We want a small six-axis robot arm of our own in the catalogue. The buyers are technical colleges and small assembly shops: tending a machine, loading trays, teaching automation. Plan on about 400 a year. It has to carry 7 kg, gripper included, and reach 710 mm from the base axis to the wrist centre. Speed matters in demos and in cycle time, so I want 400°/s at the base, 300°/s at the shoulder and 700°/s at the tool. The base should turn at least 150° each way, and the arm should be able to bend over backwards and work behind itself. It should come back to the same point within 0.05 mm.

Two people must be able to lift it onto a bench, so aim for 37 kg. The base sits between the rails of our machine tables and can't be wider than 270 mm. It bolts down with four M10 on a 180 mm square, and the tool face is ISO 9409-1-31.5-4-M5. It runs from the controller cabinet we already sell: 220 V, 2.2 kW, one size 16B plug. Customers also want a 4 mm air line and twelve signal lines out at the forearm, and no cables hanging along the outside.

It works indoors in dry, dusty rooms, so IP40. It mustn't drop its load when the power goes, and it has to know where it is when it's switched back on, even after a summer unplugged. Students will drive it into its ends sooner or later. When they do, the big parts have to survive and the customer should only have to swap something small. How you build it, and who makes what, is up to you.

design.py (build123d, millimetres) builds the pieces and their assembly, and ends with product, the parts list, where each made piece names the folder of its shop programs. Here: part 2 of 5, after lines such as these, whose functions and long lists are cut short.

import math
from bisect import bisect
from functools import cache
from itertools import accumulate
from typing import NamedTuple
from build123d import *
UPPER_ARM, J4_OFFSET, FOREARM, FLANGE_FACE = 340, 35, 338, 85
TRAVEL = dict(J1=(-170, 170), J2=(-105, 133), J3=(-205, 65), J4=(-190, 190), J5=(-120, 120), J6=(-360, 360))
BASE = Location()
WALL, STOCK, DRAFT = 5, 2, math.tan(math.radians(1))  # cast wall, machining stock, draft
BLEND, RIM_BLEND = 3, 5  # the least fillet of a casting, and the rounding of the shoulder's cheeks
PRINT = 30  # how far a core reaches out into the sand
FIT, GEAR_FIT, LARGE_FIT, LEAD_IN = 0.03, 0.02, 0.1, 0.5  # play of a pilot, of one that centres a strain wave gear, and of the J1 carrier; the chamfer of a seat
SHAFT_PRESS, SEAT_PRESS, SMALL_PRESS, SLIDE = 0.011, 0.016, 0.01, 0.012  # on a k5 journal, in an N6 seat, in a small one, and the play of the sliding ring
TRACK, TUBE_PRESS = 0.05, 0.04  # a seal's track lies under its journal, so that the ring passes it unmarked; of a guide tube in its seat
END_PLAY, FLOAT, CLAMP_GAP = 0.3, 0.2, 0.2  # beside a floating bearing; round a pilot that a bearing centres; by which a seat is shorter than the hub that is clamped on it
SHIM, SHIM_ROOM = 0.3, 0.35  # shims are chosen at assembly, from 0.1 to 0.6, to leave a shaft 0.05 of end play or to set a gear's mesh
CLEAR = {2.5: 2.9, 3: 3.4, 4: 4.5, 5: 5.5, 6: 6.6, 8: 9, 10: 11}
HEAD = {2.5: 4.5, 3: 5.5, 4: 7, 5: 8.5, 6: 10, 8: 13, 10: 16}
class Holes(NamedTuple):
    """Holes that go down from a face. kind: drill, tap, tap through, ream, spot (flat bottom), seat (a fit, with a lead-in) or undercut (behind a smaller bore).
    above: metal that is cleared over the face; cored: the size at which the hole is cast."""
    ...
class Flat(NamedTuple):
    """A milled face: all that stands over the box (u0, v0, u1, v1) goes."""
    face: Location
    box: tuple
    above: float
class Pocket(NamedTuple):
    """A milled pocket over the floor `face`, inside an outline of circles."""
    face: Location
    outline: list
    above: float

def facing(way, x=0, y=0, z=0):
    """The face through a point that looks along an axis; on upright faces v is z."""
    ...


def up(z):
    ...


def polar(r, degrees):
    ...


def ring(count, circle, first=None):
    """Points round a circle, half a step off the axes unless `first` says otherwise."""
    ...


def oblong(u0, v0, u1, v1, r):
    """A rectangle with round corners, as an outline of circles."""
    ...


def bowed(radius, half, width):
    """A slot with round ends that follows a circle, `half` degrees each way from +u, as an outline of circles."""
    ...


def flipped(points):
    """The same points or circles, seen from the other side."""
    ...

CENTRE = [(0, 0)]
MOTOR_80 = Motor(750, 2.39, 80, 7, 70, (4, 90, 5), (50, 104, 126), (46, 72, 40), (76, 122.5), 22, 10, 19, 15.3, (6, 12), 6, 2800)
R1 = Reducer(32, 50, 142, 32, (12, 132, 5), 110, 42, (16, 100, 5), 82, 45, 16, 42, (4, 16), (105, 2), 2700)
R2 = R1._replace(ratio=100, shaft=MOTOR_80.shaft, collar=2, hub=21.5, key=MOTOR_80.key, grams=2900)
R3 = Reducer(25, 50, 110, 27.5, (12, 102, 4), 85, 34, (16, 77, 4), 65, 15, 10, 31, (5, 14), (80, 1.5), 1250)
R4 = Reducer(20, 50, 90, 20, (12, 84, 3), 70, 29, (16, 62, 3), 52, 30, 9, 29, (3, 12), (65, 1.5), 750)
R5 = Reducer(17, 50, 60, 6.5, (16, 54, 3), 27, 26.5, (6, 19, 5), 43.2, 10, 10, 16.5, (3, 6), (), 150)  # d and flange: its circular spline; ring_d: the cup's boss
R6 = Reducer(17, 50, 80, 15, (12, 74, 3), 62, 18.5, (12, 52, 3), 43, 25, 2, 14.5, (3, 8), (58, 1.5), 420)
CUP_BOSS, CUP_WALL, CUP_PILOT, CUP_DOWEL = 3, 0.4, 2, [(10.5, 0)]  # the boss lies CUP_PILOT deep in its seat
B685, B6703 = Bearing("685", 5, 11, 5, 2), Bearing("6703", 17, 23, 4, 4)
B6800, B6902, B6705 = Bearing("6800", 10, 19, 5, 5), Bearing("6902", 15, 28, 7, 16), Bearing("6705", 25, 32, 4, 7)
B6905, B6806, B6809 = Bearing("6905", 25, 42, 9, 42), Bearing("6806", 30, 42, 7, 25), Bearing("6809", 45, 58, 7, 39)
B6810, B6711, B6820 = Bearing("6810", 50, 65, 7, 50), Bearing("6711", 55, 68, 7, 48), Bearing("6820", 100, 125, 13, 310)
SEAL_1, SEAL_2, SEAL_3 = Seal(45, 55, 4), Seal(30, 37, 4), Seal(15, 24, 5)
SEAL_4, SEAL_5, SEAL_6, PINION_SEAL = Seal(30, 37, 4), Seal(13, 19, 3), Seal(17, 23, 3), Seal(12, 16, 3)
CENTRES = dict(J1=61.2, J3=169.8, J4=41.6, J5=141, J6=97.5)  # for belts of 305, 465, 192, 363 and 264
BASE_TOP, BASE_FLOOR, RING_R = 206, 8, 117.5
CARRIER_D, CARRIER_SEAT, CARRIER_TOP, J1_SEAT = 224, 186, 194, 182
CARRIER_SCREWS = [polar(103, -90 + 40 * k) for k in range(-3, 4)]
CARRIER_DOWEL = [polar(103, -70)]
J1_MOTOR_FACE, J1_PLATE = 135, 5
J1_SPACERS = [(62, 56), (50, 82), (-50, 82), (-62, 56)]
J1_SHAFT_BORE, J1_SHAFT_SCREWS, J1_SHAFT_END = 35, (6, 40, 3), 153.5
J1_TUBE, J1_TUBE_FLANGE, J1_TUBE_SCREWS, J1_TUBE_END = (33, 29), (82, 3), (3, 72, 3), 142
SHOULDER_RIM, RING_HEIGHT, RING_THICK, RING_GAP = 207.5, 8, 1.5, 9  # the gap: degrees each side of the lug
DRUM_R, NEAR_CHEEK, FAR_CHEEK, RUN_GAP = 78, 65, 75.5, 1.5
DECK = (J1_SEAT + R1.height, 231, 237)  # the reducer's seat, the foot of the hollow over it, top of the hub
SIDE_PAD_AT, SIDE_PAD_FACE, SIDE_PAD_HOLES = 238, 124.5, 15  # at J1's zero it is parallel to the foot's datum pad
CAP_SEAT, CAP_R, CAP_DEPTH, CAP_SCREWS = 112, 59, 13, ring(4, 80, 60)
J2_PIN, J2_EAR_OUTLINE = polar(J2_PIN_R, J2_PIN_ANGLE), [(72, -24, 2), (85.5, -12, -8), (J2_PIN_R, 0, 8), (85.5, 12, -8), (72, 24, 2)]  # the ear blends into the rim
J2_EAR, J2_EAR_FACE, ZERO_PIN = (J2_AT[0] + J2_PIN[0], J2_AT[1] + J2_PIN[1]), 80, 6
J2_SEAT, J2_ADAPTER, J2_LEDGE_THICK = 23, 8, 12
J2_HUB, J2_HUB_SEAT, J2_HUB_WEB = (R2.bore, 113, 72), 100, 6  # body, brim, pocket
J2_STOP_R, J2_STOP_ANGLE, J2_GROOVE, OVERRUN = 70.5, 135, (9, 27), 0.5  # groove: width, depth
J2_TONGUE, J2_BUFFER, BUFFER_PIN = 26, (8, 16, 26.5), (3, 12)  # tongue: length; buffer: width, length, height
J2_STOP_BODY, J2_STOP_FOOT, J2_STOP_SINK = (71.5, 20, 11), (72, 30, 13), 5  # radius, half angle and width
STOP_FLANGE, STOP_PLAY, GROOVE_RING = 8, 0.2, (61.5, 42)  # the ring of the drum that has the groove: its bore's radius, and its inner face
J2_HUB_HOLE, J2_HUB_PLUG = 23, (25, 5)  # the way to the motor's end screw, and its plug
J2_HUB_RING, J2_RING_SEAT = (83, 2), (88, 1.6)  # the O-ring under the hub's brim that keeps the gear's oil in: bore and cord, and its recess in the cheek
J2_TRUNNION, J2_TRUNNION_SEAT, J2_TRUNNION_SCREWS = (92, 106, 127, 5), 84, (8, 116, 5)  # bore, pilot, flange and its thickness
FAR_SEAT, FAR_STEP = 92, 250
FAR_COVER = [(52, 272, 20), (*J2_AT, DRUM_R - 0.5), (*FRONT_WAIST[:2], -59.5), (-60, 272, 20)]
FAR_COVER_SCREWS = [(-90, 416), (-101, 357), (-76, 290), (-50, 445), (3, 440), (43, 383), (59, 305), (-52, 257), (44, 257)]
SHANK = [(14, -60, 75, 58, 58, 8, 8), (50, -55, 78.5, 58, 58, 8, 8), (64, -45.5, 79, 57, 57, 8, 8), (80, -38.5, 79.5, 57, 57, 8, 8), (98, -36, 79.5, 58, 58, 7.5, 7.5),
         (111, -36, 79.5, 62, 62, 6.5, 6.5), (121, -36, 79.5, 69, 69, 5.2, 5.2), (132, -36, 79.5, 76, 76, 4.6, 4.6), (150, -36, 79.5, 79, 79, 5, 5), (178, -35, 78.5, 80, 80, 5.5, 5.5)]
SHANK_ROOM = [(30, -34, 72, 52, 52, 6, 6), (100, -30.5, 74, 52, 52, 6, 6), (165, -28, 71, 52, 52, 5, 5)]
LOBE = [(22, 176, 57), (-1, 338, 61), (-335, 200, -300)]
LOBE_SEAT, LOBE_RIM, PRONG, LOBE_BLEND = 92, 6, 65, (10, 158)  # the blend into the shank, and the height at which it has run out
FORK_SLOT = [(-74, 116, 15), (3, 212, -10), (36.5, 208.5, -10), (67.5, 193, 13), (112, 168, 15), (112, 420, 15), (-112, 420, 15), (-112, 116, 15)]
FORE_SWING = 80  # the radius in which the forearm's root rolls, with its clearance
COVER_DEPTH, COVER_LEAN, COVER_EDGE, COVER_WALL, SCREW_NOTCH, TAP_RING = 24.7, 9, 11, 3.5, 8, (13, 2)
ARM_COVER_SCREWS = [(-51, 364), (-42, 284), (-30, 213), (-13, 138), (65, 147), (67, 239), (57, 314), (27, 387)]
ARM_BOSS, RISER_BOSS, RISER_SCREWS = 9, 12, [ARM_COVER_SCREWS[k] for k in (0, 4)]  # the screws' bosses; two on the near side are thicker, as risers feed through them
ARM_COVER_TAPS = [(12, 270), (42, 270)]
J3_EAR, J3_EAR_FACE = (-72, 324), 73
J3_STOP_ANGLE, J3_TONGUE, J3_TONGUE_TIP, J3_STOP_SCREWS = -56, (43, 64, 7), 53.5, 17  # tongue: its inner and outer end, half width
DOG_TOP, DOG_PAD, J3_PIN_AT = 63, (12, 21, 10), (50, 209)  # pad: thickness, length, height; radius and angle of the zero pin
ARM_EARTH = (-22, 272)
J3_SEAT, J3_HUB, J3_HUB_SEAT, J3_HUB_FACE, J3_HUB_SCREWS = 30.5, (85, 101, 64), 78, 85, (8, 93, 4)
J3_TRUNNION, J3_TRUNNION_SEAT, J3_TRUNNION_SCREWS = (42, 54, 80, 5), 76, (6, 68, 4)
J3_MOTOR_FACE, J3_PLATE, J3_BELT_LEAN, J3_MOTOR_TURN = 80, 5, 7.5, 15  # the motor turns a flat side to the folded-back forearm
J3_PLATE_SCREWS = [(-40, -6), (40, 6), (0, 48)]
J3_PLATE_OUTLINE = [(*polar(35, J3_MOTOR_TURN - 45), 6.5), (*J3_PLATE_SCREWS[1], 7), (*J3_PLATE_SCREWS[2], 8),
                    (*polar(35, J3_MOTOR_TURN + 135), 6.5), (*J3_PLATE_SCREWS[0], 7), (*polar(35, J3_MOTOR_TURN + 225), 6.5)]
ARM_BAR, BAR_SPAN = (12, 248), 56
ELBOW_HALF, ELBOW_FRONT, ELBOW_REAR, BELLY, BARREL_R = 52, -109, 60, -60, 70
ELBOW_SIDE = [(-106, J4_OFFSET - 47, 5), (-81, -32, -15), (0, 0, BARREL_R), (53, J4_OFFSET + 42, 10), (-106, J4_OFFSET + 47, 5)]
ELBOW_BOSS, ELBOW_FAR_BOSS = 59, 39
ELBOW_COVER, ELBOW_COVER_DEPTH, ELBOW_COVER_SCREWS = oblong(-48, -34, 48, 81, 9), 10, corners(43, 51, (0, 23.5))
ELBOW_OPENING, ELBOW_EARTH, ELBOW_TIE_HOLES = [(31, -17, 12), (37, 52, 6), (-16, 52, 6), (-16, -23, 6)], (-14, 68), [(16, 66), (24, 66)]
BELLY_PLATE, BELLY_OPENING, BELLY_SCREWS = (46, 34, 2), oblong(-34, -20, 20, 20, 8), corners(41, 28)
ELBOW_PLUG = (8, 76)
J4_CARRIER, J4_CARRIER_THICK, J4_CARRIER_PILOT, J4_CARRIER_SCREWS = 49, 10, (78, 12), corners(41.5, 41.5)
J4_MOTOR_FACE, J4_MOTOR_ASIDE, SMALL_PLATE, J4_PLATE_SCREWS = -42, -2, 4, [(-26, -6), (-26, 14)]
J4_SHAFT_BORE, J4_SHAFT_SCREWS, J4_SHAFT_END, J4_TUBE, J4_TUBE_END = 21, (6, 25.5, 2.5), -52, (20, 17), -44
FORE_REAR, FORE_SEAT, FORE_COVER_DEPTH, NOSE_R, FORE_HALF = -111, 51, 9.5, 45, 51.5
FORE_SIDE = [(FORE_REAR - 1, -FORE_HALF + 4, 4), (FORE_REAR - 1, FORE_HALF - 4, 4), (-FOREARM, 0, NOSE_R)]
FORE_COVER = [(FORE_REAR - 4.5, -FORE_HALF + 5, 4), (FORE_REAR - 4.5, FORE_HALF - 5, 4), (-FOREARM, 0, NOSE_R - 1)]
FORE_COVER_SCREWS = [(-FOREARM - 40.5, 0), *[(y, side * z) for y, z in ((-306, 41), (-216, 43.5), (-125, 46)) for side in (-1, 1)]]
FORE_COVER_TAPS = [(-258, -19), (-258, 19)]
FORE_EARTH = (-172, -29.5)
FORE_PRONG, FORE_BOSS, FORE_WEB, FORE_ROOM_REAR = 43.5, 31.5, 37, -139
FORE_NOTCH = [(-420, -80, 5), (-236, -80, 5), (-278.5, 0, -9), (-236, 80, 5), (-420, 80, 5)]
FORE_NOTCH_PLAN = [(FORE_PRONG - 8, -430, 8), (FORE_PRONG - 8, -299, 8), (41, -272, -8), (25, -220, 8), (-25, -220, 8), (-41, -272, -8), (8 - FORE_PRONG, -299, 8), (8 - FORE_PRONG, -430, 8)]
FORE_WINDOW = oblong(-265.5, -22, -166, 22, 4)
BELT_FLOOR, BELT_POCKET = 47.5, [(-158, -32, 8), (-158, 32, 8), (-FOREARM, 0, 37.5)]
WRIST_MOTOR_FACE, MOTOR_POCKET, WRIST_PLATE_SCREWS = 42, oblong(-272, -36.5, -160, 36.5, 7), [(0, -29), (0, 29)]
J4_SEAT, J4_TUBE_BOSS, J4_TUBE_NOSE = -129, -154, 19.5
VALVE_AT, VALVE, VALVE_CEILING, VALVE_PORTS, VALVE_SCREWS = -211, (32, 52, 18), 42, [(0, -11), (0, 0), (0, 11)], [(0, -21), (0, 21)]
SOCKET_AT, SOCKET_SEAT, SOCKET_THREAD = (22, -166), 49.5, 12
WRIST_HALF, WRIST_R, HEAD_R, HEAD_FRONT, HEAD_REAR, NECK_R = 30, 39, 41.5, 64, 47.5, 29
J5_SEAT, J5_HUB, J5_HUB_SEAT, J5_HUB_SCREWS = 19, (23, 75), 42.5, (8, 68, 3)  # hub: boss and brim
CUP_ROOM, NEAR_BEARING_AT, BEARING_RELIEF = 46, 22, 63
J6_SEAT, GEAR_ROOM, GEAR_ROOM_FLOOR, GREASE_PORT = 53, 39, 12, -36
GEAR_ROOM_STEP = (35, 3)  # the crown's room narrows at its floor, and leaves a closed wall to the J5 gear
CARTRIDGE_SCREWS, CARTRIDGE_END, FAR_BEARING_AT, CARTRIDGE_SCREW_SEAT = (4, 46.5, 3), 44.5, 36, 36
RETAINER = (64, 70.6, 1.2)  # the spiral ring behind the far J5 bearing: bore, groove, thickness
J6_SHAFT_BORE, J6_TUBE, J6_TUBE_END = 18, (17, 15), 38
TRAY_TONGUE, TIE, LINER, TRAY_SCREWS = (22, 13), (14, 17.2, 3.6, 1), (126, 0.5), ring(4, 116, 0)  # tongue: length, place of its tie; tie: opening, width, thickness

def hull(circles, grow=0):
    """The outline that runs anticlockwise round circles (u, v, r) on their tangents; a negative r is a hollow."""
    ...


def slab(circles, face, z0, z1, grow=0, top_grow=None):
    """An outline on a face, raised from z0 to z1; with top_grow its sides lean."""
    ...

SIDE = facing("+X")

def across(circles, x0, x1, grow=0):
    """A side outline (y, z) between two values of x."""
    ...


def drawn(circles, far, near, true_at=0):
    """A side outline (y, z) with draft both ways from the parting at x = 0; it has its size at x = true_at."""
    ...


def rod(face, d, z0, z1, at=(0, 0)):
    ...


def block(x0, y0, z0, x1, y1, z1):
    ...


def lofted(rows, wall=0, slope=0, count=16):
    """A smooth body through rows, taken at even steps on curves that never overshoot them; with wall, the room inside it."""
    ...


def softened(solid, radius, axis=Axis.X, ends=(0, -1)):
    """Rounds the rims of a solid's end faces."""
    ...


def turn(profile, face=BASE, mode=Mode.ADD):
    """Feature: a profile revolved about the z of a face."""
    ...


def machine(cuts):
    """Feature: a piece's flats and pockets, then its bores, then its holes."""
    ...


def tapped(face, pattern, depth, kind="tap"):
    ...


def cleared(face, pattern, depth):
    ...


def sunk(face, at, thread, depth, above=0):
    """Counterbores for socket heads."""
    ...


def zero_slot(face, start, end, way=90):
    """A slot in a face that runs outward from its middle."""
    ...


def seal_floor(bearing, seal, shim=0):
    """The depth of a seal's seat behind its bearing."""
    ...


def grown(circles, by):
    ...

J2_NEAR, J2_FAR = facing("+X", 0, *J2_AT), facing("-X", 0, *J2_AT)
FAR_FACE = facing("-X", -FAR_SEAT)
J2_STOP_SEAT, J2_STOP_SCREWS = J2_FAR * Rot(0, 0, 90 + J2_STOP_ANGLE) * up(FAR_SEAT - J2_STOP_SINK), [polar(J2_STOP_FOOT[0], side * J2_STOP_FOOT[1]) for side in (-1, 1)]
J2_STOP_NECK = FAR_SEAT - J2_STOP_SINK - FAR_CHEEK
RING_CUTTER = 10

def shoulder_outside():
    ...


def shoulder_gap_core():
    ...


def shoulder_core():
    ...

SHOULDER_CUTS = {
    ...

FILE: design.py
    "hub bore": Holes(J2_NEAR * up(J2_HUB_SEAT - J2_RING_SEAT[1]), CENTRE, J2_HUB[0], J2_HUB_SEAT - J2_RING_SEAT[1] - NEAR_CHEEK + STOCK + 1, "seat", cored=76),
    "J2 reducer seat": Holes(J2_NEAR * up(NEAR_CHEEK), CENTRE, R2.ring_d + 9, STOCK + 2, "undercut", cored=J2_HUB[0]),
    "J2 reducer screw holes": cleared(J2_NEAR * up(J2_HUB_SEAT), R2.inner, J2_HUB_SEAT - NEAR_CHEEK + STOCK),
    "side pad": Flat(facing("+X", SIDE_PAD_FACE, 0, SIDE_PAD_AT), (-50, -20, 50, 20), 4),
    "side pad threads": Holes(facing("+X", SIDE_PAD_FACE, 0, SIDE_PAD_AT), [(-SIDE_PAD_HOLES, 0), (SIDE_PAD_HOLES, 0)], 6, 12, "tap"),
    "zero pin hole": Holes(facing("+X", J2_EAR_FACE, *J2_EAR), CENTRE, ZERO_PIN, J2_EAR_FACE - NEAR_CHEEK + 2, "ream"),
    "cover seat": Flat(FAR_FACE, (-140, FAR_STEP, 140, 490), 28),
    "trunnion recess": Holes(J2_FAR * up(FAR_SEAT), CENTRE, J2_TRUNNION[2] + 1, FAR_SEAT - J2_TRUNNION_SEAT, "spot", cored=100),
    "trunnion bore": Holes(J2_FAR * up(J2_TRUNNION_SEAT), CENTRE, J2_TRUNNION[1], J2_TRUNNION_SEAT - FAR_CHEEK + 1, "seat", cored=100),
    "trunnion threads": tapped(J2_FAR * up(J2_TRUNNION_SEAT), J2_TRUNNION_SCREWS, J2_TRUNNION_SEAT - FAR_CHEEK, "tap through"),
    "stop seat": Pocket(J2_STOP_SEAT, bowed(*J2_STOP_FOOT[:2], J2_STOP_FOOT[2] + 4), J2_STOP_SINK),
    "stop slot": Pocket(J2_STOP_SEAT * up(-J2_STOP_NECK - 0.5), bowed(*J2_STOP_BODY[:2], J2_STOP_BODY[2] + STOP_PLAY), J2_STOP_NECK + 0.5),
    "stop threads": Holes(J2_STOP_SEAT, J2_STOP_SCREWS, 6, J2_STOP_NECK, "tap through"),
    "cover threads": Holes(FAR_FACE, flipped(FAR_COVER_SCREWS), 3, 7.5, "tap"),
}


def make_shoulder():
    path = RING_R - RING_THICK + RING_CUTTER / 2
    with BuildPart() as p:
        add(shoulder_outside())
        add(shoulder_gap_core(), mode=Mode.SUBTRACT)
        add(shoulder_core(), mode=Mode.SUBTRACT)
        machine(SHOULDER_CUTS)
        with BuildSketch(Plane.XY.offset(SHOULDER_RIM)):  # the rebate of the ring
            SlotArc(Edge.make_circle(path, start_angle=RING_GAP - 91, end_angle=271 - RING_GAP), RING_CUTTER)
        extrude(amount=RING_HEIGHT, mode=Mode.SUBTRACT)
    return p.part


# ================================================================ upper arm
DRUM_NEAR, DRUM_FAR = NEAR_CHEEK - RUN_GAP, FAR_CHEEK - RUN_GAP
J2_LEDGE = J2_SEAT - J2_ADAPTER
J3_NEAR, J3_FAR = facing("+X", z=UPPER_ARM), facing("-X", z=UPPER_ARM)
J3_MOTOR = J3_NEAR * Rot(0, 0, J3_BELT_LEAN) * Pos(0, -CENTRES["J3"], J3_MOTOR_FACE)
ARM_BAR_SCREWS = [(-ARM_BAR[0] + side * BAR_SPAN / 2, ARM_BAR[1]) for side in (-1, 1)]
J3_DOWEL = [polar(J3_HUB_SCREWS[1] / 2, 270)]
BUFFER_NOSE = J2_BUFFER[1] - J2_BUFFER[0] / 2  # from a buffer's flat end to the middle of its round one; both lie on the groove's middle line
BUFFER_SPAN, BUFFER_AT = math.degrees(2 * math.asin(BUFFER_NOSE / 2 / J2_STOP_R)), math.degrees(J2_TONGUE / 2 / J2_STOP_R)
GROOVE_LEAD = OVERRUN + BUFFER_AT + BUFFER_SPAN - math.degrees((J2_GROOVE[0] - J2_BUFFER[0]) / 2 / J2_STOP_R)
DRUM_BACK, GROOVE_ENDS = facing("-X", -DRUM_FAR), [90 + J2_STOP_ANGLE + end + side * GROOVE_LEAD for end, side in zip(TRAVEL["J2"], (-1, 1))]
J3_STOP_SEAT, J3_STOP_NECK = J3_FAR * Rot(0, 0, 180 - J3_STOP_ANGLE) * up(J3_TRUNNION_SEAT), J3_TRUNNION_SEAT - PRONG
J3_STOP_HOLES = [((J3_TONGUE[0] + J3_TONGUE[1]) / 2, side * J3_STOP_SCREWS) for side in (-1, 1)]
J3_STOP_FOOT = oblong(J3_TONGUE[0] - 2.5, -J3_STOP_SCREWS - 6, J3_TONGUE[1] + 3, J3_STOP_SCREWS + 6, 6)
J3_PIN = flipped([polar(*J3_PIN_AT)])  # at J3's zero a gauge pin goes through the far prong into the dog


@cache
def arm_outside():
    near, far, low = DRUM_NEAR + STOCK, DRUM_FAR + STOCK, block(-120, -120, 0, 120, 120, LOBE_BLEND[1])
    shank, lobe = lofted(SHANK, slope=DRAFT, count=22), drawn(LOBE, LOBE_SEAT + STOCK, LOBE_SEAT + STOCK, LOBE_SEAT)
    with BuildPart() as p:
        turn([(0, -far), (DRUM_R + (60 - far) * DRAFT, -far), (DRUM_R + 60 * DRAFT, 0), (DRUM_R + (60 - near) * DRAFT, near), (0, near)], SIDE)
        add(shank & low)
        fillet(p.edges(Select.NEW), WALL)
        add(lobe & low)
        fillet([edge for edge in p.edges(Select.NEW) if edge.center().Z < LOBE_BLEND[1] - 3], LOBE_BLEND[0])
        add((shank + lobe) - low)
        add(slab([(*J3_EAR, 8.5), (J3_EAR[0] + 22, J3_EAR[1] + 4, 15)], SIDE, PRONG - 2, J3_EAR_FACE, 4, 0))
        fillet(p.edges(Select.NEW), BLEND)
        add(block(DRUM_NEAR - 7, -DRUM_R - 2, -0.75, near + 1, -DRUM_R + 0.8, 0.75), mode=Mode.SUBTRACT)  # zero mark
    return p.part


def folded_forearm(wall=0):
    """The room in which the forearm's root rolls when J3 has folded it right back."""
    root = up(UPPER_ARM) * Rot(TRAVEL["J3"][0], 0, 0) * facing("-Y", y=ELBOW_FRONT, z=J4_OFFSET)
    return softened(rod(BASE, 2 * (FORE_SWING + wall), -wall, 25), BLEND + wall, Axis.Z).moved(root)


@cache
def arm_gap_core():
    return softened(across(FORK_SLOT, -PRONG, PRONG), 12) + folded_forearm()


@cache
def arm_core():
    reach, rim, ledge = LOBE_SEAT + PRINT, LOBE_SEAT + STOCK, J2_LEDGE - J2_LEDGE_THICK
    pads = [[(u, v, 8), (1.5 * u, 1.5 * v, 10)] if u else [(u, v, 9)] for u, v in J3_PLATE_SCREWS]
    with BuildPart() as p:
        add(across(LOBE, -reach, reach, -LOBE_RIM))
        add(softened(across(FORK_SLOT, -PRONG - WALL, PRONG + WALL, WALL), 12 + WALL), mode=Mode.SUBTRACT)
        add(folded_forearm(WALL - 1), mode=Mode.SUBTRACT)
        add([rod(SIDE, RISER_BOSS if side > 0 and at in RISER_SCREWS else ARM_BOSS, side * 82 - 12, side * 82 + 12, at) for at in ARM_COVER_SCREWS for side in (-1, 1)], mode=Mode.SUBTRACT)
        add([rod(J3_NEAR, 114, PRONG, J3_HUB_SEAT + STOCK), rod(J3_FAR, 84, PRONG, J3_TRUNNION_SEAT + STOCK)], mode=Mode.SUBTRACT)
        add([slab(pad, J3_MOTOR, -13, STOCK) for pad in pads], mode=Mode.SUBTRACT)
        add([rod(facing("-X"), 11, PRONG, rim, at) for at in ARM_BAR_SCREWS + flipped([ARM_EARTH])], mode=Mode.SUBTRACT)
        add([slab([(u, v, 8), (0.7 * u, 0.7 * v, 10)], J3_FAR, PRONG, J3_TRUNNION_SEAT + STOCK) for u, v in J3_PIN], mode=Mode.SUBTRACT)
        add(slab(oblong(25, -J3_STOP_SCREWS - 6.5, J3_TONGUE[1] + 16, J3_STOP_SCREWS + 6.5, 4), J3_STOP_SEAT, -J3_STOP_NECK, STOCK), mode=Mode.SUBTRACT)
        add([rod(J3_NEAR, J3_HUB[0] - 2 * STOCK, PRONG - 5, rim), rod(J3_FAR, J3_TRUNNION[1] - 2 * STOCK, PRONG - 5, rim)])
        add(lofted(SHANK_ROOM, count=5) - rod(SIDE, 2 * DRUM_R - 2, ledge + 1, 70) - rod(SIDE, 2 * DRUM_R + 3, -70, -GROOVE_RING[1]) - across([(*J2_PIN, 7), (0.8 * J2_PIN[0], 0.8 * J2_PIN[1], 9)], 45, 70))
        bearing, seat = B6820.outside / 2 - STOCK, R2.d / 2 - STOCK
        turn([(0, -DRUM_FAR - PRINT), (bearing, -DRUM_FAR - PRINT), (bearing, B6820.width - DRUM_FAR - STOCK), (58, B6820.width - DRUM_FAR - STOCK), (58, -56),
              (GROOVE_RING[0], -53), (GROOVE_RING[0], -GROOVE_RING[1], 1.5), (DRUM_R - WALL, -GROOVE_RING[1]), (DRUM_R - WALL, ledge, 2.5), (60, ledge), (60, J2_LEDGE + STOCK), (seat, J2_LEDGE + STOCK),
              (seat, DRUM_NEAR + PRINT), (0, DRUM_NEAR + PRINT)], SIDE)
    return p.part


ARM_CUTS = {
    "near drum face": Holes(SIDE * up(DRUM_NEAR + STOCK), CENTRE, 2 * DRUM_R + 6, STOCK, "spot", cored=130),
    "reducer seat": Holes(SIDE * up(DRUM_NEAR), CENTRE, R2.d, DRUM_NEAR - J2_LEDGE, "seat", cored=114),
    "reducer threads": tapped(SIDE * up(J2_LEDGE), R2.outer, J2_LEDGE_THICK, "tap through"),
    "zero pin hole": Holes(SIDE * up(58), [J2_PIN], ZERO_PIN, 9, "ream"),
    "near cover seat": Flat(SIDE * up(LOBE_SEAT), (-100, 90, 115, 430), 4),
    "hub recess": Holes(J3_NEAR * up(LOBE_SEAT), CENTRE, J3_HUB[1] + 1, LOBE_SEAT - J3_HUB_SEAT, "spot", cored=79),
    "hub bore": Holes(J3_NEAR * up(J3_HUB_SEAT), CENTRE, J3_HUB[0], J3_HUB_SEAT - PRONG + 1, "seat", cored=79),
    "hub threads": tapped(J3_NEAR * up(J3_HUB_SEAT), J3_HUB_SCREWS, J3_HUB_SEAT - PRONG, "tap through"),
    "hub dowel": Holes(J3_NEAR * up(J3_HUB_SEAT), J3_DOWEL, 4, 7, "ream"),
    "motor ledges": Pocket(J3_MOTOR, [(u, v, r + 2) for u, v, r in J3_PLATE_OUTLINE], STOCK + 1),
    "motor threads": Holes(J3_MOTOR, J3_PLATE_SCREWS, 4, 8, "tap"),
    "near cover threads": Holes(SIDE * up(LOBE_SEAT), ARM_COVER_SCREWS, 3, 7, "tap"),
    "ear thread": Holes(facing("+X", J3_EAR_FACE, *J3_EAR), CENTRE, 8, J3_EAR_FACE - PRONG, "tap through"),
    "far drum face": Holes(facing("-X", -DRUM_FAR - STOCK), CENTRE, 2 * DRUM_R + 6, STOCK, "spot", cored=118),
    "bearing seat": Holes(DRUM_BACK, CENTRE, B6820.seat, B6820.width, "seat", cored=114),
    "far cover seat": Flat(facing("-X", -LOBE_SEAT), (-115, 90, 100, 430), 4),
    "trunnion face": Holes(J3_FAR * up(J3_TRUNNION_SEAT + STOCK), CENTRE, 88, STOCK, "spot", cored=48),
    "trunnion bore": Holes(J3_FAR * up(J3_TRUNNION_SEAT), CENTRE, J3_TRUNNION[1], J3_TRUNNION_SEAT - PRONG + 1, "seat", cored=48),
    "trunnion threads": tapped(J3_FAR * up(J3_TRUNNION_SEAT), J3_TRUNNION_SCREWS, J3_TRUNNION_SEAT - PRONG, "tap through"),
    "stop seat": Pocket(J3_STOP_SEAT, grown(J3_STOP_FOOT, 1), STOCK),
    "stop slot": Pocket(J3_STOP_SEAT * up(-J3_STOP_NECK - 0.5), oblong(J3_TONGUE[0] - 2.5, -J3_TONGUE[2] - STOP_PLAY / 2, J3_TONGUE[1] + 2.5, J3_TONGUE[2] + STOP_PLAY / 2, 3.3), J3_STOP_NECK + 0.5),
    "stop threads": Holes(J3_STOP_SEAT, J3_STOP_HOLES, 6, J3_STOP_NECK, "tap through"),
    "J3 zero pin hole": Holes(J3_FAR * up(J3_TRUNNION_SEAT + STOCK), J3_PIN, ZERO_PIN, J3_TRUNNION_SEAT + STOCK - PRONG + 2, "ream"),
    "earth thread": Holes(facing("-X", -LOBE_SEAT), flipped([ARM_EARTH]), 4, 8, "tap"),
    "far cover threads": Holes(facing("-X", -LOBE_SEAT), flipped(ARM_COVER_SCREWS), 3, 7, "tap"),
    "tie bar threads": Holes(facing("-X", -LOBE_SEAT), ARM_BAR_SCREWS, 3, 7.5, "tap"),
}


def make_upper_arm():
    with BuildPart() as p:
        add(arm_outside())
        add(arm_gap_core(), mode=Mode.SUBTRACT)
        add(arm_core(), mode=Mode.SUBTRACT)
        machine(ARM_CUTS)
        with BuildSketch(Plane(DRUM_BACK)):  # the groove of the J2 stop
            SlotArc(Edge.make_circle(J2_STOP_R, start_angle=GROOVE_ENDS[0], end_angle=GROOVE_ENDS[1]), J2_GROOVE[0])
        extrude(amount=-J2_GROOVE[1], mode=Mode.SUBTRACT)
    return p.part


# ================================================================ elbow housing
ELBOW_END = PRONG - RUN_GAP
ELBOW_FACE = facing("-Y", y=ELBOW_FRONT, z=J4_OFFSET)
ELBOW_BACK, BELLY_FACE = facing("+Y", y=ELBOW_REAR), facing("-Z", z=BELLY)
J4_BELT_LEAN = math.degrees(math.asin(J4_MOTOR_ASIDE / CENTRES["J4"]))
J4_MOTOR_HEIGHT = J4_OFFSET - polar(CENTRES["J4"], J4_BELT_LEAN)[0]
J4_MOTOR = facing("-Y", J4_MOTOR_ASIDE, J4_MOTOR_FACE, J4_MOTOR_HEIGHT)
J4_PLATE_SEAT = facing("+Y", J4_MOTOR_ASIDE, J4_MOTOR_FACE - SMALL_PLATE, J4_MOTOR_HEIGHT)
# Where the stop block lies as it meets a pad: u runs out along it, and the dog's flank lies on this side of v.
DOG_FACES = [(facing("-X") * Rot(0, 0, 180 - J3_STOP_ANGLE + end + side * OVERRUN), side) for end, side in zip(TRAVEL["J3"], (-1, 1))]
DOG_FLANK = J3_TONGUE[2] + DOG_PAD[0]
DOG = [(*tuple((facing("-X").inverse() * face * Pos(u, side * (DOG_FLANK + 0.5))).position)[:2], 2) for face, side in DOG_FACES[::-1] for u in (30, J3_TONGUE[1] - 2)[::side]]


@cache
def elbow_outside():
    with BuildPart() as p:
        add(softened(drawn(ELBOW_SIDE, ELBOW_HALF, ELBOW_HALF, ELBOW_HALF), 3))
        add(drawn(oblong(-130, BELLY - STOCK, ELBOW_REAR + STOCK, 100, 3), 60, 60, ELBOW_HALF), mode=Mode.INTERSECT)
        add(slab([(0, 0, ELBOW_BOSS)], SIDE, ELBOW_HALF - 1, ELBOW_END + STOCK, 0.3, 0))
        add(slab([(0, 0, ELBOW_FAR_BOSS)], facing("-X"), ELBOW_HALF - 1, ELBOW_END + STOCK, 1, 0))
        add(slab(DOG, facing("-X"), ELBOW_HALF - 1, DOG_TOP, 0.5, 0))
    return p.part

@cache
def elbow_core():
    inner, wall_end = ELBOW_HALF - WALL, ELBOW_FRONT + J4_CARRIER_THICK + 7
    with BuildPart() as p:
        add(across(ELBOW_SIDE, -inner, inner, 0.5 - WALL))
        add(block(-60, wall_end, BELLY + 6, 60, ELBOW_REAR - 7, 100), mode=Mode.INTERSECT)
        add([rod(SIDE, 2 * ELBOW_BOSS + 2, J3_SEAT - 8, 60), rod(SIDE, 38, J3_SEAT - 11, 60)], mode=Mode.SUBTRACT)
        add([slab([(u, v, 8), (1.2 * u, 1.2 * v, 8)], ELBOW_FACE, -26, 0) for u, v in J4_CARRIER_SCREWS], mode=Mode.SUBTRACT)
        add([slab(oblong(20.5, -12, 52, 20, 4), J4_PLATE_SEAT, -9, -1), slab(oblong(20.5, -12, 31, 20, 4), J4_PLATE_SEAT, -2, STOCK)], mode=Mode.SUBTRACT)
        add(rod(ELBOW_FACE, J4_CARRIER_PILOT[0] - 2 * STOCK, -20, PRINT))
        add(slab(oblong(*(v * (J4_CARRIER - STOCK) for v in (-1, -1, 1, 1)), 8), ELBOW_FACE, STOCK - J4_CARRIER_THICK, PRINT))
        add([slab(ELBOW_OPENING, ELBOW_BACK, -12, PRINT), slab(BELLY_OPENING, BELLY_FACE, -10, PRINT)])
        add(rod(SIDE, R3.d - 2 * STOCK, J3_SEAT + STOCK, ELBOW_END + PRINT))
        add(rod(facing("-X"), 58, inner - 2, ELBOW_END + PRINT))
    return p.part


ELBOW_CUTS = {
    "near face": Holes(SIDE * up(ELBOW_END + STOCK), CENTRE, 2 * ELBOW_BOSS + 4, STOCK, "spot", cored=100),
    "reducer seat": Holes(SIDE * up(ELBOW_END), CENTRE, R3.d, ELBOW_END - J3_SEAT, "seat"),
    "shaft relief": Holes(SIDE * up(J3_SEAT), CENTRE, 22, B6902.width + 1, "spot"),
    "input bearing seat": Holes(SIDE * up(J3_SEAT), CENTRE, B6902.slide, B6902.width, "seat", cored=20),
    "reducer threads": tapped(SIDE * up(J3_SEAT), R3.outer, 8, "tap through"),
    "plug thread": Holes(SIDE * up(ELBOW_HALF), [ELBOW_PLUG], 4, WALL, "tap through"),
    "far face": Holes(facing("-X", -ELBOW_END - STOCK), CENTRE, 2 * ELBOW_FAR_BOSS + 4, STOCK, "spot", cored=56),
    "bearing seat": Holes(facing("-X", -ELBOW_END), CENTRE, B6810.seat, B6810.width, "seat", cored=56),
    **{f"dog flank {k + 1}": Pocket(face * up(ELBOW_HALF + 0.5), [(u, side * (DOG_FLANK - 4), 4) for u in (J3_TONGUE[0] - 1, J3_TONGUE[1] + 4)], DOG_TOP - ELBOW_HALF) for k, (face, side) in enumerate(DOG_FACES)},
    "zero pin hole": Holes(facing("-X", -DOG_TOP), J3_PIN, ZERO_PIN, 9, "ream"),
    "front face": Flat(ELBOW_FACE, (-85, -80, 85, 80), 5),
    "zero slot": zero_slot(ELBOW_FACE, J4_CARRIER - 2, J4_CARRIER + 7),
    "carrier pocket": Pocket(ELBOW_FACE * up(-J4_CARRIER_THICK), oblong(*(v * (J4_CARRIER + 0.3) for v in (-1, -1, 1, 1)), 7), J4_CARRIER_THICK),
    "carrier bore": Holes(ELBOW_FACE * up(-J4_CARRIER_THICK), CENTRE, J4_CARRIER_PILOT[0], 8, "seat", cored=72),
    "carrier threads": Holes(ELBOW_FACE * up(-J4_CARRIER_THICK), J4_CARRIER_SCREWS, 5, 10, "tap"),
    "rear face": Flat(ELBOW_BACK, (-85, -75, 85, 120), 6),
    "rear threads": Holes(ELBOW_BACK, ELBOW_COVER_SCREWS, 3, 5.5, "tap"),
    "earth thread": Holes(ELBOW_BACK, [ELBOW_EARTH], 4, 7, "tap through"),
    "tie holes": Holes(ELBOW_BACK, ELBOW_TIE_HOLES, 4.5, 7),
    "motor pad": Pocket(J4_PLATE_SEAT, oblong(18, -12.8, 31.5, 22, 5), STOCK + 1),
    "motor threads": Holes(J4_PLATE_SEAT, flipped(J4_PLATE_SCREWS), 4, 9, "tap through"),
    "belly": Flat(BELLY_FACE, (-85, -62, 85, 70), 6),
    "belly threads": Holes(BELLY_FACE, BELLY_SCREWS, 3, 5, "tap"),
}


def make_elbow_housing():
    with BuildPart() as p:
        add(elbow_outside())
        add(elbow_core(), mode=Mode.SUBTRACT)
        machine(ELBOW_CUTS)
    return p.part


# ================================================================ forearm
FORE_BACK = facing("+Y", y=FORE_REAR)
J4_UNIT = facing("+Y", y=J4_SEAT)
J5_NEAR, J5_FAR = facing("+X", y=-FOREARM), facing("-X", y=-FOREARM)
J5_MOTOR = facing("+X", WRIST_MOTOR_FACE, CENTRES["J5"] - FOREARM)
J6_MOTOR = facing("-X", -WRIST_MOTOR_FACE, CENTRES["J6"] - FOREARM)
VALVE_TOP, VALVE_SCREW_SEAT = Pos(0, VALVE_AT, VALVE_CEILING), 5
J4_TUBE_SEAT, J4_TUBE_STOP = 12.5, 23.5


@cache
def forearm_outside():
    return drawn(FORE_SIDE, FORE_SEAT + STOCK, FORE_SEAT + STOCK)


@cache
def forearm_gap_core():
    with BuildPart() as p:
        add(across(FORE_NOTCH, -60, 60))
        add(slab(FORE_NOTCH_PLAN, BASE, -70, 70), mode=Mode.INTERSECT)
        fillet([edge for edge in p.edges(Select.NEW) if abs(edge.center().Z) < 69 and edge.center().Y > -FOREARM], RIM_BLEND)
        add([rod(face, 2 * NOSE_R - 0.4, FORE_BOSS, 60) for face in (J5_NEAR, J5_FAR)], mode=Mode.SUBTRACT)
    return p.part


@cache
def forearm_core():
    with BuildPart() as p:
        add(across(FORE_SIDE, -FORE_WEB, FORE_WEB, -WALL))
        add([across(FORE_NOTCH, -60, 60, WALL - 0.5), block(-60, FORE_ROOM_REAR, -60, 60, 0, 60)], mode=Mode.SUBTRACT)
        add([rod(facing("+Y"), 50, J4_TUBE_BOSS, J4_SEAT), slab(oblong(-19, -29, 19, 29, 4), VALVE_TOP, 0, 10)], mode=Mode.SUBTRACT)
        add(rod(up(SOCKET_SEAT), 20, -SOCKET_THREAD, 0, SOCKET_AT), mode=Mode.SUBTRACT)
        add(across(FORE_WINDOW, -FORE_SEAT - PRINT, FORE_SEAT + PRINT))
        add([across(MOTOR_POCKET, *sorted((side * (WRIST_MOTOR_FACE + STOCK), side * (FORE_SEAT + PRINT))), -STOCK) for side in (-1, 1)])
    return p.part


@cache
def forearm_rear_core():
    return rod(J4_UNIT, R4.d - 2 * STOCK, STOCK, FORE_REAR - J4_SEAT + PRINT)


@cache
def forearm_nose_core():
    return rod(J5_NEAR, R5.d - 2 * STOCK, -FORE_SEAT - PRINT, FORE_SEAT + PRINT)


FOREARM_CUTS = {
    **{name: cut for side, way, x, seen in (("near", "+X", 1, list), ("far", "-X", -1, flipped)) for name, cut in {
        f"{side} cover seat": Flat(facing(way, x * FORE_SEAT, -245), (-175, -80, 175, 80), 4),
        f"{side} belt pocket": Pocket(facing(way, x * BELT_FLOOR), seen(BELT_POCKET), FORE_SEAT - BELT_FLOOR),
        f"{side} motor pocket": Pocket(facing(way, x * WRIST_MOTOR_FACE), seen(MOTOR_POCKET), BELT_FLOOR - WRIST_MOTOR_FACE),
        f"{side} motor threads": Holes(J5_MOTOR if x > 0 else J6_MOTOR, WRIST_PLATE_SCREWS, 4, WRIST_MOTOR_FACE - FORE_WEB, "tap through"),
        f"{side} cover threads": Holes(facing(way, x * FORE_SEAT), seen(FORE_COVER_SCREWS), 3, 5, "tap")}.items()},
    "hub recess": Holes(J5_NEAR * up(FORE_SEAT), CENTRE, J5_HUB[1] + 0.6, FORE_SEAT - J5_HUB_SEAT, "spot", cored=54),
    "J5 reducer bore": Holes(J5_NEAR * up(J5_HUB_SEAT), CENTRE, R5.d, J5_HUB_SEAT - FORE_BOSS + 1, "seat", cored=54),
    "hub threads": Holes(J5_NEAR * up(J5_HUB_SEAT), ring(*J5_HUB_SCREWS[:2], 0), 3, 8, "tap"),
    "cartridge hole": Holes(J5_FAR * up(BELT_FLOOR), CENTRE, BEARING_RELIEF, BELT_FLOOR - FORE_BOSS + 1, "spot", cored=54),
    "bearing seat": Holes(J5_FAR * up(BELT_FLOOR), CENTRE, B6711.seat, BELT_FLOOR - FAR_BEARING_AT, "seat", cored=61),
    "retaining ring groove": Holes(J5_FAR * up(FAR_BEARING_AT + B6711.width + RETAINER[2] + 0.1), CENTRE, RETAINER[1], RETAINER[2] + 0.1, "undercut", cored=B6711.outside),
    "earth thread": Holes(facing("-X", -WRIST_MOTOR_FACE), flipped([FORE_EARTH]), 4, WRIST_MOTOR_FACE - FORE_WEB, "tap through"),
    "J5 zero slot": zero_slot(Pos(0, -FOREARM, NOSE_R), FORE_BOSS - 2, FORE_BOSS + 4, 180),
    "rear face": Flat(FORE_BACK, (-85, -85, 85, 85), 4),
    "J4 zero slot": zero_slot(FORE_BACK, FORE_HALF - 2.5, FORE_HALF + 3),
    "reducer seat": Holes(FORE_BACK, CENTRE, R4.d, FORE_REAR - J4_SEAT, "seat"),
    "shaft relief": Holes(J4_UNIT, CENTRE, B6806.bore + 2, J4_TUBE_SEAT, "spot"),
    "tube hole": Holes(J4_UNIT * up(-J4_TUBE_SEAT), CENTRE, J4_TUBE[1], J4_SEAT - J4_TUBE_BOSS - J4_TUBE_SEAT),
    "tube seat": Holes(J4_UNIT * up(-J4_TUBE_SEAT), CENTRE, J4_TUBE_NOSE, J4_TUBE_STOP - J4_TUBE_SEAT, "seat", cored=16),
    "seal seat": Holes(J4_UNIT, CENTRE, SEAL_4.outside, seal_floor(B6806, SEAL_4), "seat", cored=26),
    "input bearing seat": Holes(J4_UNIT, CENTRE, B6806.slide, B6806.width, "seat", cored=35),
    "reducer threads": tapped(J4_UNIT, R4.outer, 6.5),
    "valve spots": Holes(VALVE_TOP * up(8), VALVE_SCREWS, 7, 8 - VALVE_SCREW_SEAT, "spot"),
    "valve screw holes": Holes(VALVE_TOP * up(8), VALVE_SCREWS, CLEAR[3], 8),
    "air ports": Holes(VALVE_TOP * up(8), VALVE_PORTS, 9, 8),
    "socket spot": Holes(up(FORE_HALF), [SOCKET_AT], 19, FORE_HALF - SOCKET_SEAT, "spot"),
    "socket thread": Holes(up(SOCKET_SEAT), [SOCKET_AT], 12, SOCKET_THREAD, "tap through"),
}


def make_forearm():
    with BuildPart() as p:
        add(forearm_outside())
        for core in (forearm_gap_core, forearm_core, forearm_rear_core, forearm_nose_core):
            add(core(), mode=Mode.SUBTRACT)
        machine(FOREARM_CUTS)
    return p.part


# ================================================================ wrist body
J6_UNIT = facing("-Y", y=-J6_SEAT)
WRIST_BACK = WRIST_R - 2


@cache
def wrist_outside():
    side, front = WRIST_HALF + STOCK, HEAD_FRONT + STOCK
    drafted = lambda half: drawn(oblong(-front, -half, 60, half, 3), 50, 50, WRIST_R).rotate(Axis.Y, 90)  # this piece parts at z = 0
    with BuildPart() as p:
        turn([(0, 0), (NECK_R, 0), (NECK_R, HEAD_REAR - 4), (NECK_R + 2, HEAD_REAR - 1.8), (HEAD_R, HEAD_REAR, 1), (HEAD_R, front + 2), (0, front + 2)], facing("-Y"))
        add(drafted(60), mode=Mode.INTERSECT)
        add(rod(SIDE, 2 * WRIST_R, -side - 2, side + 2) & drafted(side))
    return p.part


@cache
def wrist_core():
    room, seat, hole = GEAR_ROOM / 2 - STOCK, R6.d / 2 - STOCK, (J6_TUBE[0] + 2) / 2 - STOCK
    with BuildPart() as p:
        turn([(0, -WRIST_R - PRINT), (hole, -WRIST_R - PRINT), (hole, GEAR_ROOM_FLOOR + STOCK), (room, GEAR_ROOM_FLOOR + STOCK, GEAR_ROOM_STEP[1]), (room, J6_SEAT + STOCK),
              (seat - 3, J6_SEAT + STOCK), (seat - 3, HEAD_FRONT + PRINT), (0, HEAD_FRONT + PRINT)], facing("-Y"))
        add(rod(facing("-X"), 2 * room - 1, GEAR_ROOM_FLOOR + STOCK, WRIST_HALF + PRINT))
    return p.part


WRIST_CUTS = {
    **{f"{side} face": Holes(facing(way, x * (WRIST_HALF + 4)), CENTRE, 2 * NOSE_R, 4, "spot") for side, way, x in (("near", "+X", 1), ("far", "-X", -1))},
    "cup room": Holes(SIDE * up(WRIST_HALF), CENTRE, BEARING_RELIEF, WRIST_HALF - J5_SEAT - CUP_PILOT, "spot"),
    "J5 bearing seat": Holes(SIDE * up(WRIST_HALF), CENTRE, B6711.seat, WRIST_HALF - NEAR_BEARING_AT, "seat", cored=61),
    "flexspline seat": Holes(SIDE * up(J5_SEAT + CUP_PILOT), CENTRE, R5.ring_d, CUP_PILOT, "seat"),
    "J5 shaft relief": Holes(SIDE * up(J5_SEAT), CENTRE, 8, B685.width + 0.7, "spot"),
    "pilot bearing seat": Holes(SIDE * up(J5_SEAT), CENTRE, B685.seat, B685.width, "seat", cored=7),
    "flexspline threads": tapped(SIDE * up(J5_SEAT), R5.inner, 8.2),
    "flexspline dowel": Holes(SIDE * up(J5_SEAT), CUP_DOWEL, 3, 5.5, "ream"),
    "J5 zero slot": zero_slot(facing("-X", -WRIST_HALF), WRIST_R - 2.5, WRIST_R + 3),
    "pinion room": Holes(facing("-X", -WRIST_HALF), CENTRE, GEAR_ROOM, WRIST_HALF - GEAR_ROOM_FLOOR, "seat"),
    "cartridge threads": tapped(facing("-X", -WRIST_HALF), CARTRIDGE_SCREWS, 7),
    "front face": Flat(facing("-Y", y=-HEAD_FRONT), (-75, -75, 75, 75), 4),
    "J6 reducer seat": Holes(facing("-Y", y=-HEAD_FRONT), CENTRE, R6.d, HEAD_FRONT - J6_SEAT, "seat"),
    "J6 zero slot": zero_slot(facing("-Y", y=-HEAD_FRONT), R6.d / 2 - 2, HEAD_R + 3),
    "tube hole": Holes(J6_UNIT, CENTRE, J6_TUBE[0] + 2, J6_SEAT + WRIST_R, above=STOCK),
    "crown gear room": Holes(J6_UNIT, CENTRE, GEAR_ROOM, J6_SEAT - GEAR_ROOM_FLOOR - GEAR_ROOM_STEP[1], "spot", cored=17),
    "crown room floor": Holes(facing("-Y", y=-GEAR_ROOM_FLOOR - GEAR_ROOM_STEP[1]), CENTRE, GEAR_ROOM_STEP[0], GEAR_ROOM_STEP[1], "spot", cored=17),
    "J6 bearing seat": Holes(J6_UNIT, CENTRE, B6905.slide, B6905.width, "seat", cored=37),
    "J6 reducer threads": tapped(J6_UNIT, R6.outer, 7, "tap through"),
    "rear flat": Flat(facing("+Y", y=WRIST_BACK), (-60, -30, 60, 30), 4),
    "tube bearing seat": Holes(facing("+Y", y=WRIST_BACK), CENTRE, B6703.seat, seal_floor(B6703, SEAL_6), "seat", cored=17),
    "grease port": Holes(Pos(0, GREASE_PORT, NECK_R), CENTRE, 5, NECK_R - GEAR_ROOM / 2 + 0.5, "tap through"),
}


def make_wrist_body():
    with BuildPart() as p:
        add(wrist_outside())
        add(wrist_core(), mode=Mode.SUBTRACT)
        machine(WRIST_CUTS)
    return p.part


# ================================================================ cast covers: the seat is z = 0
class Cover(NamedTuple):
    outline: list
    depth: float
    lean: float  # of the sides, degrees
    edge: float
    wall: float
    screws: list
    thread: float
    screw_seat: float
    taps: list = []  # blind, for the user's brackets
    tap_boss: tuple = (10, 0)  # its depth, and how far it is shifted from its thread, away from the belt's line
    tap_ring: float = 0  # its height outside
    notch: float = SCREW_NOTCH


SHOULDER_CAP = Cover([(0, 0, CAP_R)], CAP_DEPTH, 12, 8, COVER_WALL, CAP_SCREWS, 4, 8)
SHOULDER_COVER = Cover(flipped(FAR_COVER), COVER_DEPTH, COVER_LEAN, COVER_EDGE, COVER_WALL, flipped(FAR_COVER_SCREWS), 3, 5)
NEAR_ARM_COVER = Cover(LOBE, COVER_DEPTH, COVER_LEAN, COVER_EDGE, COVER_WALL, ARM_COVER_SCREWS, 3, 5, ARM_COVER_TAPS, tap_ring=TAP_RING[1])
FAR_ARM_COVER = NEAR_ARM_COVER._replace(outline=flipped(LOBE), screws=flipped(ARM_COVER_SCREWS), taps=flipped(ARM_COVER_TAPS))
ELBOW_REAR_COVER = Cover(ELBOW_COVER, ELBOW_COVER_DEPTH, 10, 5, COVER_WALL, ELBOW_COVER_SCREWS, 3, 5, notch=6.4)
FOREARM_COVER = Cover(FORE_COVER, FORE_COVER_DEPTH, 4, 2.5, 3.2, FORE_COVER_SCREWS, 3, 5, FORE_COVER_TAPS, (9, 1.5), notch=6.4)


def cover_outside(c):
    lean = math.tan(math.radians(c.lean))
    with BuildPart() as p:
        add(softened(slab(c.outline, BASE, -STOCK, c.depth, STOCK * lean, -c.depth * lean), c.edge, Axis.Z, [-1]))
        for at in c.taps if c.tap_ring else []:
            turn([(0, 0), (TAP_RING[0] / 2 + 1, 0), (TAP_RING[0] / 2 - 0.5, c.tap_ring), (0, c.tap_ring)], Pos(*at, c.depth))
    return p.part


def cover_core(c):
    lean, roof = math.tan(math.radians(c.lean)), c.depth - c.wall
    with BuildPart() as p:
        add(softened(slab(c.outline, BASE, -STOCK, roof, STOCK * lean - c.wall, -roof * lean - c.wall), max(c.edge - c.wall, 0.3), Axis.Z, [-1]))
        add([slab([(*at, max(HEAD[c.thread] / 2 + 3.2, c.notch / 2 + 2.7))], BASE, -STOCK - 2, c.depth, 0, 1) for at in c.screws], mode=Mode.SUBTRACT)
        for u, v in c.taps:
            add(slab([(u, v + math.copysign(c.tap_boss[1], v), 5.5)], BASE, c.depth - c.tap_boss[0], c.depth, 0, 0.3), mode=Mode.SUBTRACT)
    return p.part


def cover_cuts(c):
    box, top = hull(c.outline, 30).bounding_box(), up(c.depth)
    cuts = {"seat": Flat(facing("-Z"), (box.min.X, -box.max.Y, box.max.X, -box.min.Y), STOCK + 1),
            "screw holes": Holes(up(c.screw_seat), c.screws, CLEAR[c.thread], c.screw_seat)}
    if c is SHOULDER_CAP:
        cuts["screw pockets"] = sunk(top, c.screws, c.thread, c.depth - c.screw_seat)
    else:  # the screws lie in notches of the edge
        for k, at in enumerate(c.screws):
            outside = hull(c.outline, 1).closest_points(Vector(at))[0]
            cuts[f"screw notch {k + 1}"] = Pocket(up(c.screw_seat), [(*at, c.notch / 2), (outside.X, outside.Y, c.notch / 2)], c.depth - c.screw_seat)
    if c.taps:
        cuts["bracket spots"] = Holes(top * up(c.tap_ring), c.taps, 10, 0.6, "spot")
        cuts["bracket threads"] = Holes(top * up(c.tap_ring), c.taps, 4, c.tap_ring + c.tap_boss[0] - 3, "tap")
    return cuts


def cover(c):
    with BuildPart() as p:
        add(cover_outside(c))
        add(cover_core(c), mode=Mode.SUBTRACT)
        machine(cover_cuts(c))
    return p.part


def make_shoulder_cap():
    return cover(SHOULDER_CAP)


def make_shoulder_cover():
    return cover(SHOULDER_COVER)


def make_near_arm_cover():
    return cover(NEAR_ARM_COVER)


def make_far_arm_cover():
    return cover(FAR_ARM_COVER)


def make_elbow_cover():
    return cover(ELBOW_REAR_COVER)


def make_forearm_cover():
    return cover(FOREARM_COVER)


# ================================================================ turned pieces
# Those at a reducer are drawn in its frame: z = 0 is the flexspline's flange.
def pilot(d, play=FIT):
    return (d - play) / 2


def centring(d):
    return pilot(d, GEAR_FIT)


def journal(d):
    return (d + SHAFT_PRESS) / 2


def sliding(d):
    return pilot(d, SLIDE)


def track(d):
    return pilot(d, TRACK)


def stepped_bore(z, way, bearing, seal, through, shim=0):
    """The corners of a bore that takes a bearing and then a seal from the face at z, and goes on for `through`."""
    floor, seal_end, lip = z + way * (bearing.width + shim), z + way * seal_floor(bearing, seal, shim), bearing.bore / 2 + 1.5
    return [(bearing.slide / 2, z, LEAD_IN), (bearing.slide / 2, floor), (seal.outside / 2, floor, 0.3), (seal.outside / 2, seal_end), (lip, seal_end), (lip, z + way * through)]


def keyseat(shaft, key, middle):
    w, length = key
    return Pocket(SIDE * up(shaft / 2 - 0.6 * w), [(0, middle + side * (length - w) / 2, w / 2) for side in (-1, 1)], 0.6 * w + 0.5)


def key_middle(r):
    return (r.collar + r.hub) / 2


def turned(profile, cuts={}):
    with BuildPart() as p:
        turn(profile)
        machine(cuts)
    return p.part


CARRIER_RIM, CARRIER_UNDER = (CARRIER_SEAT - J1_SEAT, CARRIER_TOP - J1_SEAT), -12
J1_CARRIER = [*stepped_bore(0, -1, B6809, SEAL_1, 13.5), (34, -13.5, LEAD_IN), (34, CARRIER_UNDER), (74, CARRIER_UNDER, LEAD_IN), (74, -6), (77, -3), (77, CARRIER_RIM[0]),
              (pilot(CARRIER_D, LARGE_FIT), CARRIER_RIM[0], LEAD_IN), (pilot(CARRIER_D, LARGE_FIT), CARRIER_RIM[1], LEAD_IN), (R1.d / 2, CARRIER_RIM[1], LEAD_IN), (R1.d / 2, 0)]
J1_CARRIER_CUTS = {
    "reducer threads": tapped(BASE, R1.outer, -CARRIER_UNDER, "tap through"),
    "screw holes": Holes(up(CARRIER_RIM[1]), CARRIER_SCREWS, CLEAR[6], CARRIER_TOP - CARRIER_SEAT),
    "dowel hole": Holes(up(CARRIER_RIM[1]), CARRIER_DOWEL, 5.2, CARRIER_TOP - CARRIER_SEAT),
    "spacer threads": Holes(up(CARRIER_RIM[1]), J1_SPACERS, 6, CARRIER_TOP - CARRIER_SEAT, "tap through")}


def make_j1_carrier():
    return turned(J1_CARRIER, J1_CARRIER_CUTS)


def input_shaft(r, below, above, low, high):
    """The outside of a shaft from low to high. The wave generator is pressed onto its key and against the collar, and the upper bearing against the wave generator."""
    collar, seat_end, ends = below.land / 2 - 0.1, r.hub - CLAMP_GAP, (-below.width, r.hub + above.width)
    lower = [(track(r.shaft), low, LEAD_IN), (track(r.shaft), ends[0]), (journal(r.shaft), ends[0])] if low < ends[0] else [(journal(r.shaft), low, LEAD_IN)]
    upper = [(journal(r.shaft), ends[1]), (track(r.shaft), ends[1]), (track(r.shaft), high, LEAD_IN)] if high > ends[1] else [(journal(r.shaft), high, 0.3)]
    return [*lower, (journal(r.shaft), 0), (collar, 0), (collar, r.collar), (journal(r.seat), r.collar), (journal(r.seat), seat_end - LEAD_IN), (journal(r.shaft), seat_end), *upper]


def hollow(outside, bore):
    return [(bore / 2, outside[0][1], 0.3), *outside, (bore / 2, outside[-1][1], 0.3)]


J1_SHAFT = hollow(input_shaft(R1, B6809, B6809, J1_SHAFT_END - J1_SEAT, R1.hub + seal_floor(B6809, SEAL_1, SHIM_ROOM)), J1_SHAFT_BORE)
J1_SHAFT_CUTS = {"keyseat": keyseat(R1.seat, R1.key, key_middle(R1)), "pulley threads": tapped(facing("-Z", z=J1_SHAFT_END - J1_SEAT), J1_SHAFT_SCREWS, 7)}


def make_j1_input_shaft():
    return turned(J1_SHAFT, J1_SHAFT_CUTS)


J1_GUIDE = [(J1_TUBE[1] / 2, J1_TUBE_END - DECK[2], 0.8), (J1_TUBE[0] / 2, J1_TUBE_END - DECK[2], LEAD_IN), (J1_TUBE[0] / 2, 0), (J1_TUBE_FLANGE[0] / 2, 0),
            (J1_TUBE_FLANGE[0] / 2, J1_TUBE_FLANGE[1], LEAD_IN), (J1_TUBE[1] / 2, J1_TUBE_FLANGE[1], 2)]
J1_GUIDE_CUTS = {"screw holes": cleared(up(J1_TUBE_FLANGE[1]), J1_TUBE_SCREWS, J1_TUBE_FLANGE[1])}


def make_j1_guide_tube():
    return turned(J1_GUIDE, J1_GUIDE_CUTS)


SPACER_LENGTH = CARRIER_SEAT - J1_MOTOR_FACE - J1_PLATE
SPACER = [(CLEAR[6] / 2, 0), (6, 0, LEAD_IN), (6, SPACER_LENGTH, LEAD_IN), (CLEAR[6] / 2, SPACER_LENGTH)]


def make_motor_spacer():
    return turned(SPACER)


ADAPTER_RECESS, SEAL2_AT = 2.7 - J2_ADAPTER, -0.3 - SEAL_2.width
ADAPTER = [(MOTOR_80.pilot / 2, -J2_ADAPTER, LEAD_IN), (centring(R2.d), -J2_ADAPTER, LEAD_IN), (centring(R2.d), 0, LEAD_IN), (SEAL_2.outside / 2, 0, LEAD_IN),
           (SEAL_2.outside / 2, SEAL2_AT), (16.5, SEAL2_AT), (16.5, ADAPTER_RECESS), (MOTOR_80.pilot / 2, ADAPTER_RECESS)]
ADAPTER_BACK = facing("-Z", z=-J2_ADAPTER)
ADAPTER_CUTS = {"screw holes": cleared(ADAPTER_BACK, R2.outer, J2_ADAPTER), "motor threads": tapped(ADAPTER_BACK, MOTOR_80.holes, J2_ADAPTER, "tap through")}


def make_j2_motor_adapter():
    return turned(ADAPTER, ADAPTER_CUTS)


# The J2 hub centres the circular spline on the near cheek's bore; the output screws go through both.
HUB2_NOSE, HUB2_BRIM, HUB2_TOP, HUB2_SINK = R2.height - 3, J2_HUB_SEAT - J2_SEAT, CAP_SEAT - J2_SEAT, 8
HUB2_FLOOR = HUB2_NOSE + J2_HUB_WEB
HUB2 = [(J2_HUB_HOLE / 2, HUB2_NOSE), (centring(J2_HUB[0]), HUB2_NOSE, LEAD_IN), (centring(J2_HUB[0]), HUB2_BRIM),
        (J2_HUB[1] / 2, HUB2_BRIM, LEAD_IN), (J2_HUB[1] / 2, HUB2_TOP, LEAD_IN), (J2_HUB[2] / 2, HUB2_TOP, LEAD_IN), (J2_HUB[2] / 2, HUB2_FLOOR),
        (J2_HUB_PLUG[0] / 2, HUB2_FLOOR, LEAD_IN), (J2_HUB_PLUG[0] / 2, HUB2_FLOOR - J2_HUB_PLUG[1]), (J2_HUB_HOLE / 2, HUB2_FLOOR - J2_HUB_PLUG[1])]
HUB2_CUTS = {
    "counterbores": sunk(up(HUB2_TOP), ring(*R2.inner[:2]), R2.inner[2], HUB2_SINK),
    "screw holes": cleared(up(HUB2_TOP), R2.inner, HUB2_TOP - HUB2_BRIM),
    "cap threads": Holes(up(HUB2_TOP), CAP_SCREWS, 4, 8.5, "tap")}


def make_j2_hub():
    return turned(HUB2, HUB2_CUTS)


def trunnion(sizes, bearing, face, seat, screws):
    """A hollow stub that reaches through a cheek into the bearing in `face`; z is the distance from the arm's middle.
    The reducer locates the link: the bearing centres the stub before its screws are tightened, and stands clear of its shoulder."""
    bore, body, flange, thick = sizes
    r, shoulder = (body - FLOAT) / 2, face + END_PLAY
    return ([(bore / 2, face - bearing.width, 1.5), (sliding(bearing.bore), face - bearing.width, LEAD_IN), (sliding(bearing.bore), shoulder), (r, shoulder, LEAD_IN), (r, seat),
             (flange / 2, seat, LEAD_IN), (flange / 2, seat + thick, LEAD_IN), (bore / 2, seat + thick, 3)], {"screw holes": cleared(up(seat + thick), screws, thick)})


TRUNNION2, TRUNNION2_CUTS = trunnion(J2_TRUNNION, B6820, DRUM_FAR, J2_TRUNNION_SEAT, J2_TRUNNION_SCREWS)
TRUNNION2_CUTS["tray threads"] = Holes(up(J2_TRUNNION_SEAT + J2_TRUNNION[3]), TRAY_SCREWS, 3, J2_TRUNNION[3], "tap through")
TRUNNION3, TRUNNION3_CUTS = trunnion(J3_TRUNNION, B6810, ELBOW_END, J3_TRUNNION_SEAT, J3_TRUNNION_SCREWS)


def make_j2_trunnion():
    return turned(TRUNNION2, TRUNNION2_CUTS)


def make_j3_trunnion():
    return turned(TRUNNION3, TRUNNION3_CUTS)


HUB3_BRIM, HUB3_TOP, HUB3_FLOOR = J3_HUB_SEAT - J3_SEAT, J3_HUB_FACE - J3_SEAT, 14.5
HUB3 = [*stepped_bore(R3.hub, 1, B6902, SEAL_3, HUB3_FLOOR, SHIM_ROOM), (J3_HUB[2] / 2, R3.hub + HUB3_FLOOR), (J3_HUB[2] / 2, HUB3_TOP, LEAD_IN), (J3_HUB[1] / 2, HUB3_TOP, LEAD_IN),
        (J3_HUB[1] / 2, HUB3_BRIM, LEAD_IN), (pilot(J3_HUB[0]), HUB3_BRIM), (pilot(J3_HUB[0]), R3.height, LEAD_IN), (centring(R3.bore), R3.height), (centring(R3.bore), R3.hub, LEAD_IN)]
